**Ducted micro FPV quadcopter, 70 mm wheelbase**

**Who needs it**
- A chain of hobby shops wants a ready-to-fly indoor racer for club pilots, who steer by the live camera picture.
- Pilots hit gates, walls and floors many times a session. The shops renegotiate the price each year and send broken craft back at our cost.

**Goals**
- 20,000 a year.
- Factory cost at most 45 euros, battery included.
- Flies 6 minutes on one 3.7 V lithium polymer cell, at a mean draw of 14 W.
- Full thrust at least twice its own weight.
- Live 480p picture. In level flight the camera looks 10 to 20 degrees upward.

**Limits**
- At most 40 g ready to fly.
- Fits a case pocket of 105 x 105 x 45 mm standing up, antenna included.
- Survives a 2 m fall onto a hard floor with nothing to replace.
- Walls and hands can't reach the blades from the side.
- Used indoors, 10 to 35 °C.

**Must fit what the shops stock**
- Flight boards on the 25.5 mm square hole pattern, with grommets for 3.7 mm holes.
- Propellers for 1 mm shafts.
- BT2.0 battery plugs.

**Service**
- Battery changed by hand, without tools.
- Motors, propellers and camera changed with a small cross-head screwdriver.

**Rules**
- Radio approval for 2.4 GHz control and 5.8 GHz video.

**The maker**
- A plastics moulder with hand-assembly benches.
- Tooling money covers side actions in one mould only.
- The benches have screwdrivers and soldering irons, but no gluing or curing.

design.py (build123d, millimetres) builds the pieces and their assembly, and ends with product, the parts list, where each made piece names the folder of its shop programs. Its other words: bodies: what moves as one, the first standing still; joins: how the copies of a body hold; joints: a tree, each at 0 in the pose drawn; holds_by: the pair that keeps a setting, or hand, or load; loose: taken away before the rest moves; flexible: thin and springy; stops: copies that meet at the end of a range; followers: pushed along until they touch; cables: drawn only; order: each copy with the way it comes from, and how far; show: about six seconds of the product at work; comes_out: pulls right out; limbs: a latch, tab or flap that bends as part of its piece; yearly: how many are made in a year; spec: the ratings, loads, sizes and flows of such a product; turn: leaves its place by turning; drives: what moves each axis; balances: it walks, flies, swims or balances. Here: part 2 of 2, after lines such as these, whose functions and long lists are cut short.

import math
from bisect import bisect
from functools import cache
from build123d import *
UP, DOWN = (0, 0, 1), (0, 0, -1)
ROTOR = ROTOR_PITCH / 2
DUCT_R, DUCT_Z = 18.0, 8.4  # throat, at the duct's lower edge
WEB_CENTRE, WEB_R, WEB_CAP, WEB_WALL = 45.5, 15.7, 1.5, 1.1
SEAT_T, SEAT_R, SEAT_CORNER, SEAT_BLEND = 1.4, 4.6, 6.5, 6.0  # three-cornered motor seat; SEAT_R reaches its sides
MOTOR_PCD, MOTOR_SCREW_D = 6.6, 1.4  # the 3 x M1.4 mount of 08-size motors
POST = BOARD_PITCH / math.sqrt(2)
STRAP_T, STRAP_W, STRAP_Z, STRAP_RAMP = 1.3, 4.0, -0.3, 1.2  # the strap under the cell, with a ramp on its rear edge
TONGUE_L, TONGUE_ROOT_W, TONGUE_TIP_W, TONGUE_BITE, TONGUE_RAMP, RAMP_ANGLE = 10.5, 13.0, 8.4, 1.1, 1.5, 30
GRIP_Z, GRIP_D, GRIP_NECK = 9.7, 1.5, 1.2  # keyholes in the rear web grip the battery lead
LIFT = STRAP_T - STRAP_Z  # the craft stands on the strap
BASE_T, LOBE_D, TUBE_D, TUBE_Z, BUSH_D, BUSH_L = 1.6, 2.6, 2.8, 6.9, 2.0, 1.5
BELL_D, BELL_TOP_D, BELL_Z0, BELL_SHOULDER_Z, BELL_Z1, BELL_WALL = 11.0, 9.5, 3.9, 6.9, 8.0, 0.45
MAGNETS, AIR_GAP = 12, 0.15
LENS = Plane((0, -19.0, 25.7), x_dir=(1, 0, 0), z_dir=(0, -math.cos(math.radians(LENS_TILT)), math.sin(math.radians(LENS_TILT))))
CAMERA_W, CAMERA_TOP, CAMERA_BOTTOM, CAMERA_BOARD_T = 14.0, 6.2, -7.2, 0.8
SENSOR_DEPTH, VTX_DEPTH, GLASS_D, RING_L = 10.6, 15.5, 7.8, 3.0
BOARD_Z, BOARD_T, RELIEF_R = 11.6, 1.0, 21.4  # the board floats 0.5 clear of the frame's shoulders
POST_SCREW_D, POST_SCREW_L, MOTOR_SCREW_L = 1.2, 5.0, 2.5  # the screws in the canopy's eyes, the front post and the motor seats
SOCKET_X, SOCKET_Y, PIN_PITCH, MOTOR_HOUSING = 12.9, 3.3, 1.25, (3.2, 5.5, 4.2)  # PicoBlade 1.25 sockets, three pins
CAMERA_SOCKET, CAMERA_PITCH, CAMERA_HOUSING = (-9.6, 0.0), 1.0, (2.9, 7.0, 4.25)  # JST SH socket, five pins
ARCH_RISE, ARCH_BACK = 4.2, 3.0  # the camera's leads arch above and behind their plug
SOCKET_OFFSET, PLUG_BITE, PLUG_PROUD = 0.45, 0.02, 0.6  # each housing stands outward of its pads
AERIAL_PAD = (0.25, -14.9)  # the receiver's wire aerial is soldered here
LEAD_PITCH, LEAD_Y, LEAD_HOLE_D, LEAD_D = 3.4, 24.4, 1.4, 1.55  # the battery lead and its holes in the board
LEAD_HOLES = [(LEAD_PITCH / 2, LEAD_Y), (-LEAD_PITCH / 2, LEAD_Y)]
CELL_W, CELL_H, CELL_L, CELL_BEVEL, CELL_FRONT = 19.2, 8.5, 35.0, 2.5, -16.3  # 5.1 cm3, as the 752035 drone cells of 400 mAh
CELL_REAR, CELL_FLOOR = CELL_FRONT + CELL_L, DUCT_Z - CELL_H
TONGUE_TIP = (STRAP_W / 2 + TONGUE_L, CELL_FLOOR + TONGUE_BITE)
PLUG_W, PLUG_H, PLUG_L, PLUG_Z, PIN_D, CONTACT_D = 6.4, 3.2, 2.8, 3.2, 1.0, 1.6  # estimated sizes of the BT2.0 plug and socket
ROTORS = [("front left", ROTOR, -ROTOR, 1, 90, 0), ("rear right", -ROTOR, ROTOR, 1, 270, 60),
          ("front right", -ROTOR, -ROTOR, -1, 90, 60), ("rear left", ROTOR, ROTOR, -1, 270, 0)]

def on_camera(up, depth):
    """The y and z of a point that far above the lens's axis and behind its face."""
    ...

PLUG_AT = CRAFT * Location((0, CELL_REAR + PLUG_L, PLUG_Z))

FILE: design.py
def copies(piece, each=1, unit=None):
    """The names of a piece's copies on all four motors, or on one of them."""
    units = range(len(ROTORS)) if unit is None else [unit]
    return [f"{piece}-{u * each + k + 1}" for u in units for k in range(each)]


def fixed_parts(unit):
    return [*copies("Motor base", 1, unit), *copies("Motor bush", 2, unit), *copies("Motor stator", 1, unit), *copies("Motor winding", 1, unit)]


def turning_parts(unit):
    return [*copies("Motor bell", 1, unit), *copies("Motor magnet", MAGNETS, unit), *copies("Motor shaft", 1, unit), *copies("Motor clip", 1, unit)]


def lifted(x, y, z):
    return [x, y, z + LIFT]


def wire(d, colour, way):
    """A cable through the way's points, each with its direction."""
    return {"d": d, "finish": colour + " rubber", "through": [["frame", lifted(*point), list(heading)] for point, heading in way]}


def motor_wire(x, y, k):
    # One phase lead: from the winding, up the back of the inner strut, under the duct's edge and into its plug
    sx, sy, u, pin = math.copysign(1, x), math.copysign(1, y), ROTOR + 0.6 * k, SOCKET_Y - PIN_PITCH * k
    way = [((u, ROTOR - 2.6, 3.4), (0, -1, 0)), ((u, ROTOR - 5.0, 3.3), (0, -1, -0.2)), ((u, ROTOR - 9.5, 2.15), (0, -1, 0)),
           ((u, ROTOR - 13.0, 3.2), (0, -1, 0.55)), ((u - 0.3, ROTOR - 15.3, 5.0 + 0.35 * k), (-0.4, -1, 1)),
           ((ROTOR - 3.3, 6.6, 7.0 + 0.65 * k), (-1, -1, 0.2)), ((POST + 0.4, pin + 0.7, 6.6 + 0.3 * k), (-1, -0.4, -0.5)),
           ((SOCKET_X + 1.8, pin, 5.0), (-1, 0, 0)), ((SOCKET_X, pin, BOARD_Z - MOTOR_HOUSING[2] - PLUG_PROUD), UP)]
    return wire(0.55, "black", [[(sx * a, sy * b, c) for a, b, c in pair] for pair in way])


def camera_wire(k, colour):
    # From the plug on the board to a pad on the transmitter, with slack to lift the plug out of its socket
    x, y, z = CAMERA_SOCKET[0] - SOCKET_OFFSET, CAMERA_SOCKET[1] + CAMERA_PITCH * k, BOARD_Z + BOARD_T + CAMERA_HOUSING[2] + PLUG_PROUD
    pad = LENS.from_local_coords((CAMERA_PITCH * k - 1.0, -4.5, -VTX_DEPTH - CAMERA_BOARD_T))
    return wire(0.55, colour, [((x, y, z), UP), (((x + pad.X) / 2, y + ARCH_BACK / 2, z + ARCH_RISE), (1, 0.4, 0)),
                               ((pad.X, y + ARCH_BACK, z + 1.0), DOWN), ((pad.X, y + ARCH_BACK - 2.4, z - 1.2), (0, -1, 0)), (pad, LENS.z_dir)])


def battery_wire(x, colour):
    # 41 long: flat under the board's tail, through its keyhole in the rear web, and in a free loop to the plug
    r, top, back, ahead = 3.2 * LEAD_D, BOARD_Z - LEAD_D / 2, (0, 1, 0), (0, -1, 0)
    y = WEB_CENTRE - WEB_R + 1.4 * r
    return wire(LEAD_D, colour, [((x, LEAD_Y, top), back), ((x, WEB_CENTRE - WEB_R, GRIP_Z), back), ((x, y, top), back),
                                 ((x, y + r, top - r), DOWN), ((x, y, top - 2 * r), ahead), ((x, CELL_REAR + 2 * PLUG_L, PLUG_Z), ahead)])


def aerial_wire():
    # A quarter wave at 2.4 GHz, 31 long: across under the retainer, then up beside the camera
    x, y = AERIAL_PAD
    return wire(0.5, "black", [((x, y, BOARD_Z + BOARD_T), UP), ((x - 2.0, y + 0.8, 14.5), (-1, 0.5, 0)), ((-6.4, -11.0, 14.8), (-1, 0.7, 0.3)),
                               ((-8.2, -9.8, 18.0), (-0.1, 0.1, 1)), ((-8.0, -9.2, 24.5), (0, 0.3, 1)), ((-8.0, -6.0, 27.2), (0, 1, 0.1)),
                               ((-9.6, 0.0, 24.0), (-0.2, 1, -0.8))])


def tongue(name, way):
    """One of the cradle's tongues, which the cell bends down."""
    ends = sorted((way * STRAP_W / 2, way * (TONGUE_TIP[0] + TONGUE_RAMP + 0.2)))
    return {"name": name, "of": "Frame-1", "box": [[-TONGUE_ROOT_W / 2 - 0.1, ends[0], -2 * LIFT], [TONGUE_ROOT_W / 2 + 0.1, ends[1], TONGUE_TIP[1] + 0.5]],
            "at": lifted(0, way * STRAP_W / 2, STRAP_Z - STRAP_T / 2), "axis": [-way, 0, 0], "range": [0, math.degrees(TONGUE_BITE / TONGUE_L)]}


MOTOR = "brushless outrunner motor 0802, 25000 KV, 3.7 V, 5 A, sensorless, shaft 1"
PROPELLER = "three-blade propeller 35 mm for a 1 mm shaft, "
CAMERA = "FPV camera 480p with 5.8 GHz video transmitter, 2.9 to 5.5 V, 300 mA"
BATTERY = "lithium polymer battery 1S, 3.7 V, 0.4 Ah, 1.48 Wh, 40 C"
PLUG, SOCKET = (f"BT2.0 keyed connector, {half}, 2 poles, 9 A, 15 A peak" for half in ("plug", "socket"))
CAMERA_PARTS = ["Camera-1", "Camera glass-1", *copies("Camera header"), "Video transmitter-1"]
PLUG_PARTS = ["Battery plug-1", *copies("Battery pin", 2, 0)]
PROPELLERS = ["Propeller CCW-1", "Propeller CCW-2", "Propeller CW-1", "Propeller CW-2"]
MOTOR_THREADS = [{"male": False, "d": MOTOR_SCREW_D, "pitch": 0.3, "from": [*at.position][:2] + [SEAT_T], "to": [*at.position][:2] + [SEAT_T + BASE_T]}
                 for at in PolarLocations(MOTOR_PCD / 2, 3)]
POST_THREAD = [{"male": True, "d": POST_SCREW_D, "pitch": -0.4, "from": [0, 0, 0], "to": [0, 0, -POST_SCREW_L]}]
spin = lambda turns: {name: sense * 360 * turns for name, _, _, sense, _, _ in ROTORS}

product = {
    "name": "Ducted micro FPV quadcopter",
    "yearly": 20000,
    "pieces": {
        "Frame": {"folder": "frame", "material": "PP", "finish": "black plastic"},
        "Canopy": {"folder": "canopy", "material": "PP", "finish": "#fa7f48 plastic"},
        "Camera retainer": {"folder": "camera_retainer", "material": "PP", "finish": "black plastic", "flexible": True},
        "Propeller CCW": {"bought": PROPELLER + "anticlockwise", "material": "PC", "finish": "#585858 clear", "grams": 0.17},
        "Propeller CW": {"bought": PROPELLER + "clockwise", "material": "PC", "finish": "#585858 clear", "grams": 0.17},
        "Flight board": {"folder": "flight_board", "material": "FR4", "finish": "#3c3c3c plastic"},
        "Motor base": {"bought": MOTOR, "material": "aluminium 6061-T6", "finish": "#2a1512 paint", "grams": 0.15, "threads": MOTOR_THREADS},
        "Motor bush": {"bought": MOTOR, "material": "sintered bronze", "finish": "bronze", "grams": 0.025},
        "Motor stator": {"bought": MOTOR, "material": "electrical steel M270-35A", "finish": "blackened steel", "grams": 0.35},
        "Motor winding": {"bought": MOTOR, "material": "copper", "finish": "copper", "grams": 0.5},
        "Motor bell": {"bought": MOTOR, "material": "steel DC01", "finish": "#2c2c2e paint", "grams": 0.5},
        "Motor magnet": {"bought": MOTOR, "material": "neodymium", "finish": "nickel", "grams": 0.031},
        "Motor shaft": {"bought": MOTOR, "material": "stainless steel 420", "finish": "blackened steel", "grams": 0.075},
        "Motor clip": {"bought": MOTOR, "material": "spring steel", "finish": "blackened steel", "grams": 0.005},
        "Motor screw": {"bought": "cross-recess wafer head screw M1.4 x 2.5, nylon patch", "material": "steel", "finish": "blackened steel", "grams": 0.045,
                        "threads": [{"male": True, "d": MOTOR_SCREW_D, "pitch": 0.3, "from": [0, 0, 0], "to": [0, 0, -MOTOR_SCREW_L]}]},
        "Canopy screw": {"bought": "cross-recess thread-forming screw for plastics 1.2 x 5", "material": "steel", "finish": "blackened steel", "grams": 0.055,
                         "threads": POST_THREAD},
        "Board screw": {"bought": "cross-recess washer head thread-forming screw for plastics 1.2 x 5", "material": "steel", "finish": "blackened steel",
                        "grams": 0.08, "threads": POST_THREAD},
        "Grommet": {"bought": "silicone damping grommet for a 3.7 hole, 45 Shore A", "material": "silicone", "finish": "#8a8a8a rubber", "grams": 0.035},
        "Motor socket": {"bought": "3-pin 1.25 mm shrouded header, upright", "material": "PA6", "finish": "#d8d4c8 plastic", "grams": 0.07},
        "Motor plug": {"bought": "3-pin 1.25 mm keyed crimp plug", "material": "PA6", "finish": "#d8d4c8 plastic", "grams": 0.05},
        "Camera socket": {"bought": "5-pin 1.0 mm JST SH shrouded header, upright", "material": "PA6", "finish": "#d8d4c8 plastic", "grams": 0.07},
        "Camera plug": {"bought": "5-pin 1.0 mm JST SH keyed crimp plug", "material": "PA6", "finish": "#d8d4c8 plastic", "grams": 0.05},
        "Camera": {"bought": CAMERA, "material": "PC", "finish": "black plastic", "grams": 1.7},
        "Camera glass": {"bought": CAMERA, "material": "glass", "finish": "#5e2a62 paint", "grams": 0.1},
        "Camera header": {"bought": CAMERA, "material": "PA6", "finish": "#0c0c0c plastic", "grams": 0.08},
        "Video transmitter": {"bought": CAMERA, "material": "FR4", "finish": "#303030 paint", "grams": 0.9},
        "Antenna": {"bought": "5.8 GHz whip antenna, flexible coax 1.13", "material": "copper", "finish": "black plastic", "grams": 0.1, "flexible": True},
        "Battery": {"bought": BATTERY, "finish": "#a0a0a0 plastic", "grams": 10.2},
        "Battery socket": {"bought": SOCKET, "material": "PA6", "finish": "black plastic", "grams": 0.1},
        "Battery contact": {"bought": SOCKET, "material": "brass", "finish": "brass", "grams": 0.04},
        "Battery plug": {"bought": PLUG, "material": "PA6", "finish": "black plastic", "grams": 0.1},
        "Battery pin": {"bought": PLUG, "material": "brass", "finish": "brass", "grams": 0.04},
    },
    "bodies": {"frame": ["Frame-1"], "pack": ["Battery-1", "Battery socket-1", *copies("Battery contact", 2, 0)], "plug": PLUG_PARTS,
               **{name + " rotor": [*turning_parts(u), PROPELLERS[u]] for u, (name, *_) in enumerate(ROTORS)}},
    "joins": [
        *[[prop, shaft, "press"] for prop, shaft in zip(PROPELLERS, copies("Motor shaft"))],
        *[[socket, "Flight board-1", "solder"] for socket in [*copies("Motor socket"), "Camera socket-1"]],
        *[[plug, socket, "press"] for plug, socket in zip(copies("Motor plug"), copies("Motor socket"))],
        ["Camera plug-1", "Camera socket-1", "press"],
        ["Antenna-1", "Video transmitter-1", "solder"],
        *[[contact, "Battery-1", "solder"] for contact in copies("Battery contact", 2, 0)],
    ],
    "joints": [*[{"name": name, "type": "hinge", "on": "frame", "moves": name + " rotor", "at": lifted(x, y, BELL_Z1), "axis": UP} for name, x, y, *_ in ROTORS],
               # The pilot pulls the plug off, lifts its lead aside and draws the cell out backward
               {"name": "plug", "type": "slide", "on": "pack", "moves": "plug", "at": list(PLUG_AT.position), "axis": [0, 1, 0], "range": [0, PLUG_L],
                "loose": True, "holds_by": ["Battery contact-1", "Battery pin-1"]},
               {"name": "cell", "type": "slide", "on": "frame", "moves": "pack", "at": lifted(0, 0, DUCT_Z - CELL_H / 2), "axis": [0, 1, 0], "range": [0, CELL_L],
                "comes_out": True, "holds_by": ["rear tongue", "Battery-1"]}],
    "stops": [{"joint": "cell", "at": 0, "between": ["Battery-1", "Frame-1"]}],
    "limbs": [tongue("front tongue", -1), tongue("rear tongue", 1)],
    "followers": [{"joint": name, "between": [name, "Battery-1"], "toward": -1} for name in ("front tongue", "rear tongue")],
    # 0.38 mN m an ampere, less 0.35 A of idle current: about 3.7 A at full throttle and 48,000 rpm, 5 A at the peak
    "drives": [{"joint": name, "by": [f"Motor stator-{u + 1}", f"Motor bell-{u + 1}"], "rated": 0.0013, "peak": 0.0017, "speed": 288000, "brake": False}
               for u, (name, *_) in enumerate(ROTORS)],
    "balances": True,
    # Supply, 3.7 V, 4 A mean and 15 A at most: cell, battery plug, 22 AWG pair, flight board. Pulling the plug isolates the craft.
    # All of it passes a shunt, by which the processor holds the sum to 15 A: the motors reach their 5 A singly or in pairs, not all at once.
    # Like other flight cells this one has no protection chip and no thermistor, and it is charged outside the craft.
    # Motors: one three-phase bridge each on VBAT, through three 30 AWG leads and a plug; no brakes or encoders, commutation by back EMF,
    # which also stops a jammed motor. These motors are sold with 1 A plugs, and as on all such craft they run over that rating.
    # 5 V, 450 mA, stepped up from VBAT: camera and video transmitter (supply, ground, video in and out, control: five leads and a plug), and the regulator.
    # 3V3, 150 mA, from 5 V or USB: processor, inertial sensor, the 2.4 GHz receiver with its wire aerial, and the display chip,
    # which writes the cell's voltage and the warnings into the video. The firmware is no part of this design.
    "cables": [*[motor_wire(x, y, k) for _, x, y, *_ in ROTORS for k in (-1, 0, 1)],
               *[camera_wire(k, colour) for k, colour in enumerate(("red", "black", "yellow", "white", "blue"), -2)],
               *[battery_wire(x, colour) for (x, _), colour in zip(LEAD_HOLES, ("red", "black"))], aerial_wire()],
    "order": [
        {"put": ["Frame-1"]},
        *[{"put": fixed_parts(u) + turning_parts(u), "from": UP, "travel": 20} for u in range(len(ROTORS))],
        {"put": copies("Motor screw", 3), "from": DOWN, "travel": 6},
        {"group": "board", "steps": [{"put": ["Flight board-1"]},
                                     {"put": copies("Motor socket"), "from": DOWN, "travel": 6},
                                     {"put": ["Camera socket-1"], "from": UP, "travel": 6},
                                     {"put": copies("Grommet"), "from": UP, "travel": 6}]},
        {"put": ["@board"], "from": UP, "travel": 15},
        {"put": ["Board screw-1"], "from": UP, "travel": 30},
        {"put": copies("Motor plug"), "from": DOWN, "travel": 14},
        # The camera goes in lens first with its tail low, and is swung up into the lugs
        {"group": "canopy", "steps": [{"put": ["Canopy-1"]},
                                      {"put": CAMERA_PARTS, "turn": {"at": lifted(0, *on_camera(0, RING_L / 2)), "axis": [1, 0, 0], "angle": -4},
                                       "path": [list(LENS.z_dir * -4.5), [0, 0, -25]]},
                                      {"put": ["Camera retainer-1"], "from": DOWN, "travel": 10},
                                      {"put": ["Canopy screw-4", "Canopy screw-5"], "from": DOWN, "travel": 10},
                                      {"put": ["Antenna-1"], "from": [-1, 0, 0], "travel": 20}]},
        {"put": ["@canopy"], "from": UP, "travel": 50},
        {"put": copies("Canopy screw", 3, 0), "from": UP, "travel": 60},
        {"put": ["Camera plug-1"], "path": [[0, 0, 4], [-20, 0, 0]]},
        {"put": PROPELLERS, "from": UP, "travel": 32},
        {"group": "cell", "steps": [{"put": ["Battery-1"]}, {"put": ["Battery socket-1", *copies("Battery contact", 2, 0)], "from": [0, 1, 0], "travel": 5}]},
        {"put": ["@cell"], "from": [0, 1, 0], "travel": 70},
        {"put": PLUG_PARTS, "from": [0, 1, 0], "travel": 25},
    ],
    "show": [{"move": spin(1), "seconds": 1.5},
             {"move": spin(5), "seconds": 1.5, "steady": True},
             {"move": {**spin(9), "rear left": -3960, "rear right": 3960}, "seconds": 1.5, "steady": True},
             {"move": {**spin(14), "rear left": -5760, "front left": 5760, "rear right": 6480}, "seconds": 1.5, "steady": True}],
    # The power is the mean over a flight; full throttle takes about 47 W
    "spec": {"size": [91, 91, None], "grams": 35, "volts": 3.7, "watts": 14, "run_hours": 0.1},
}
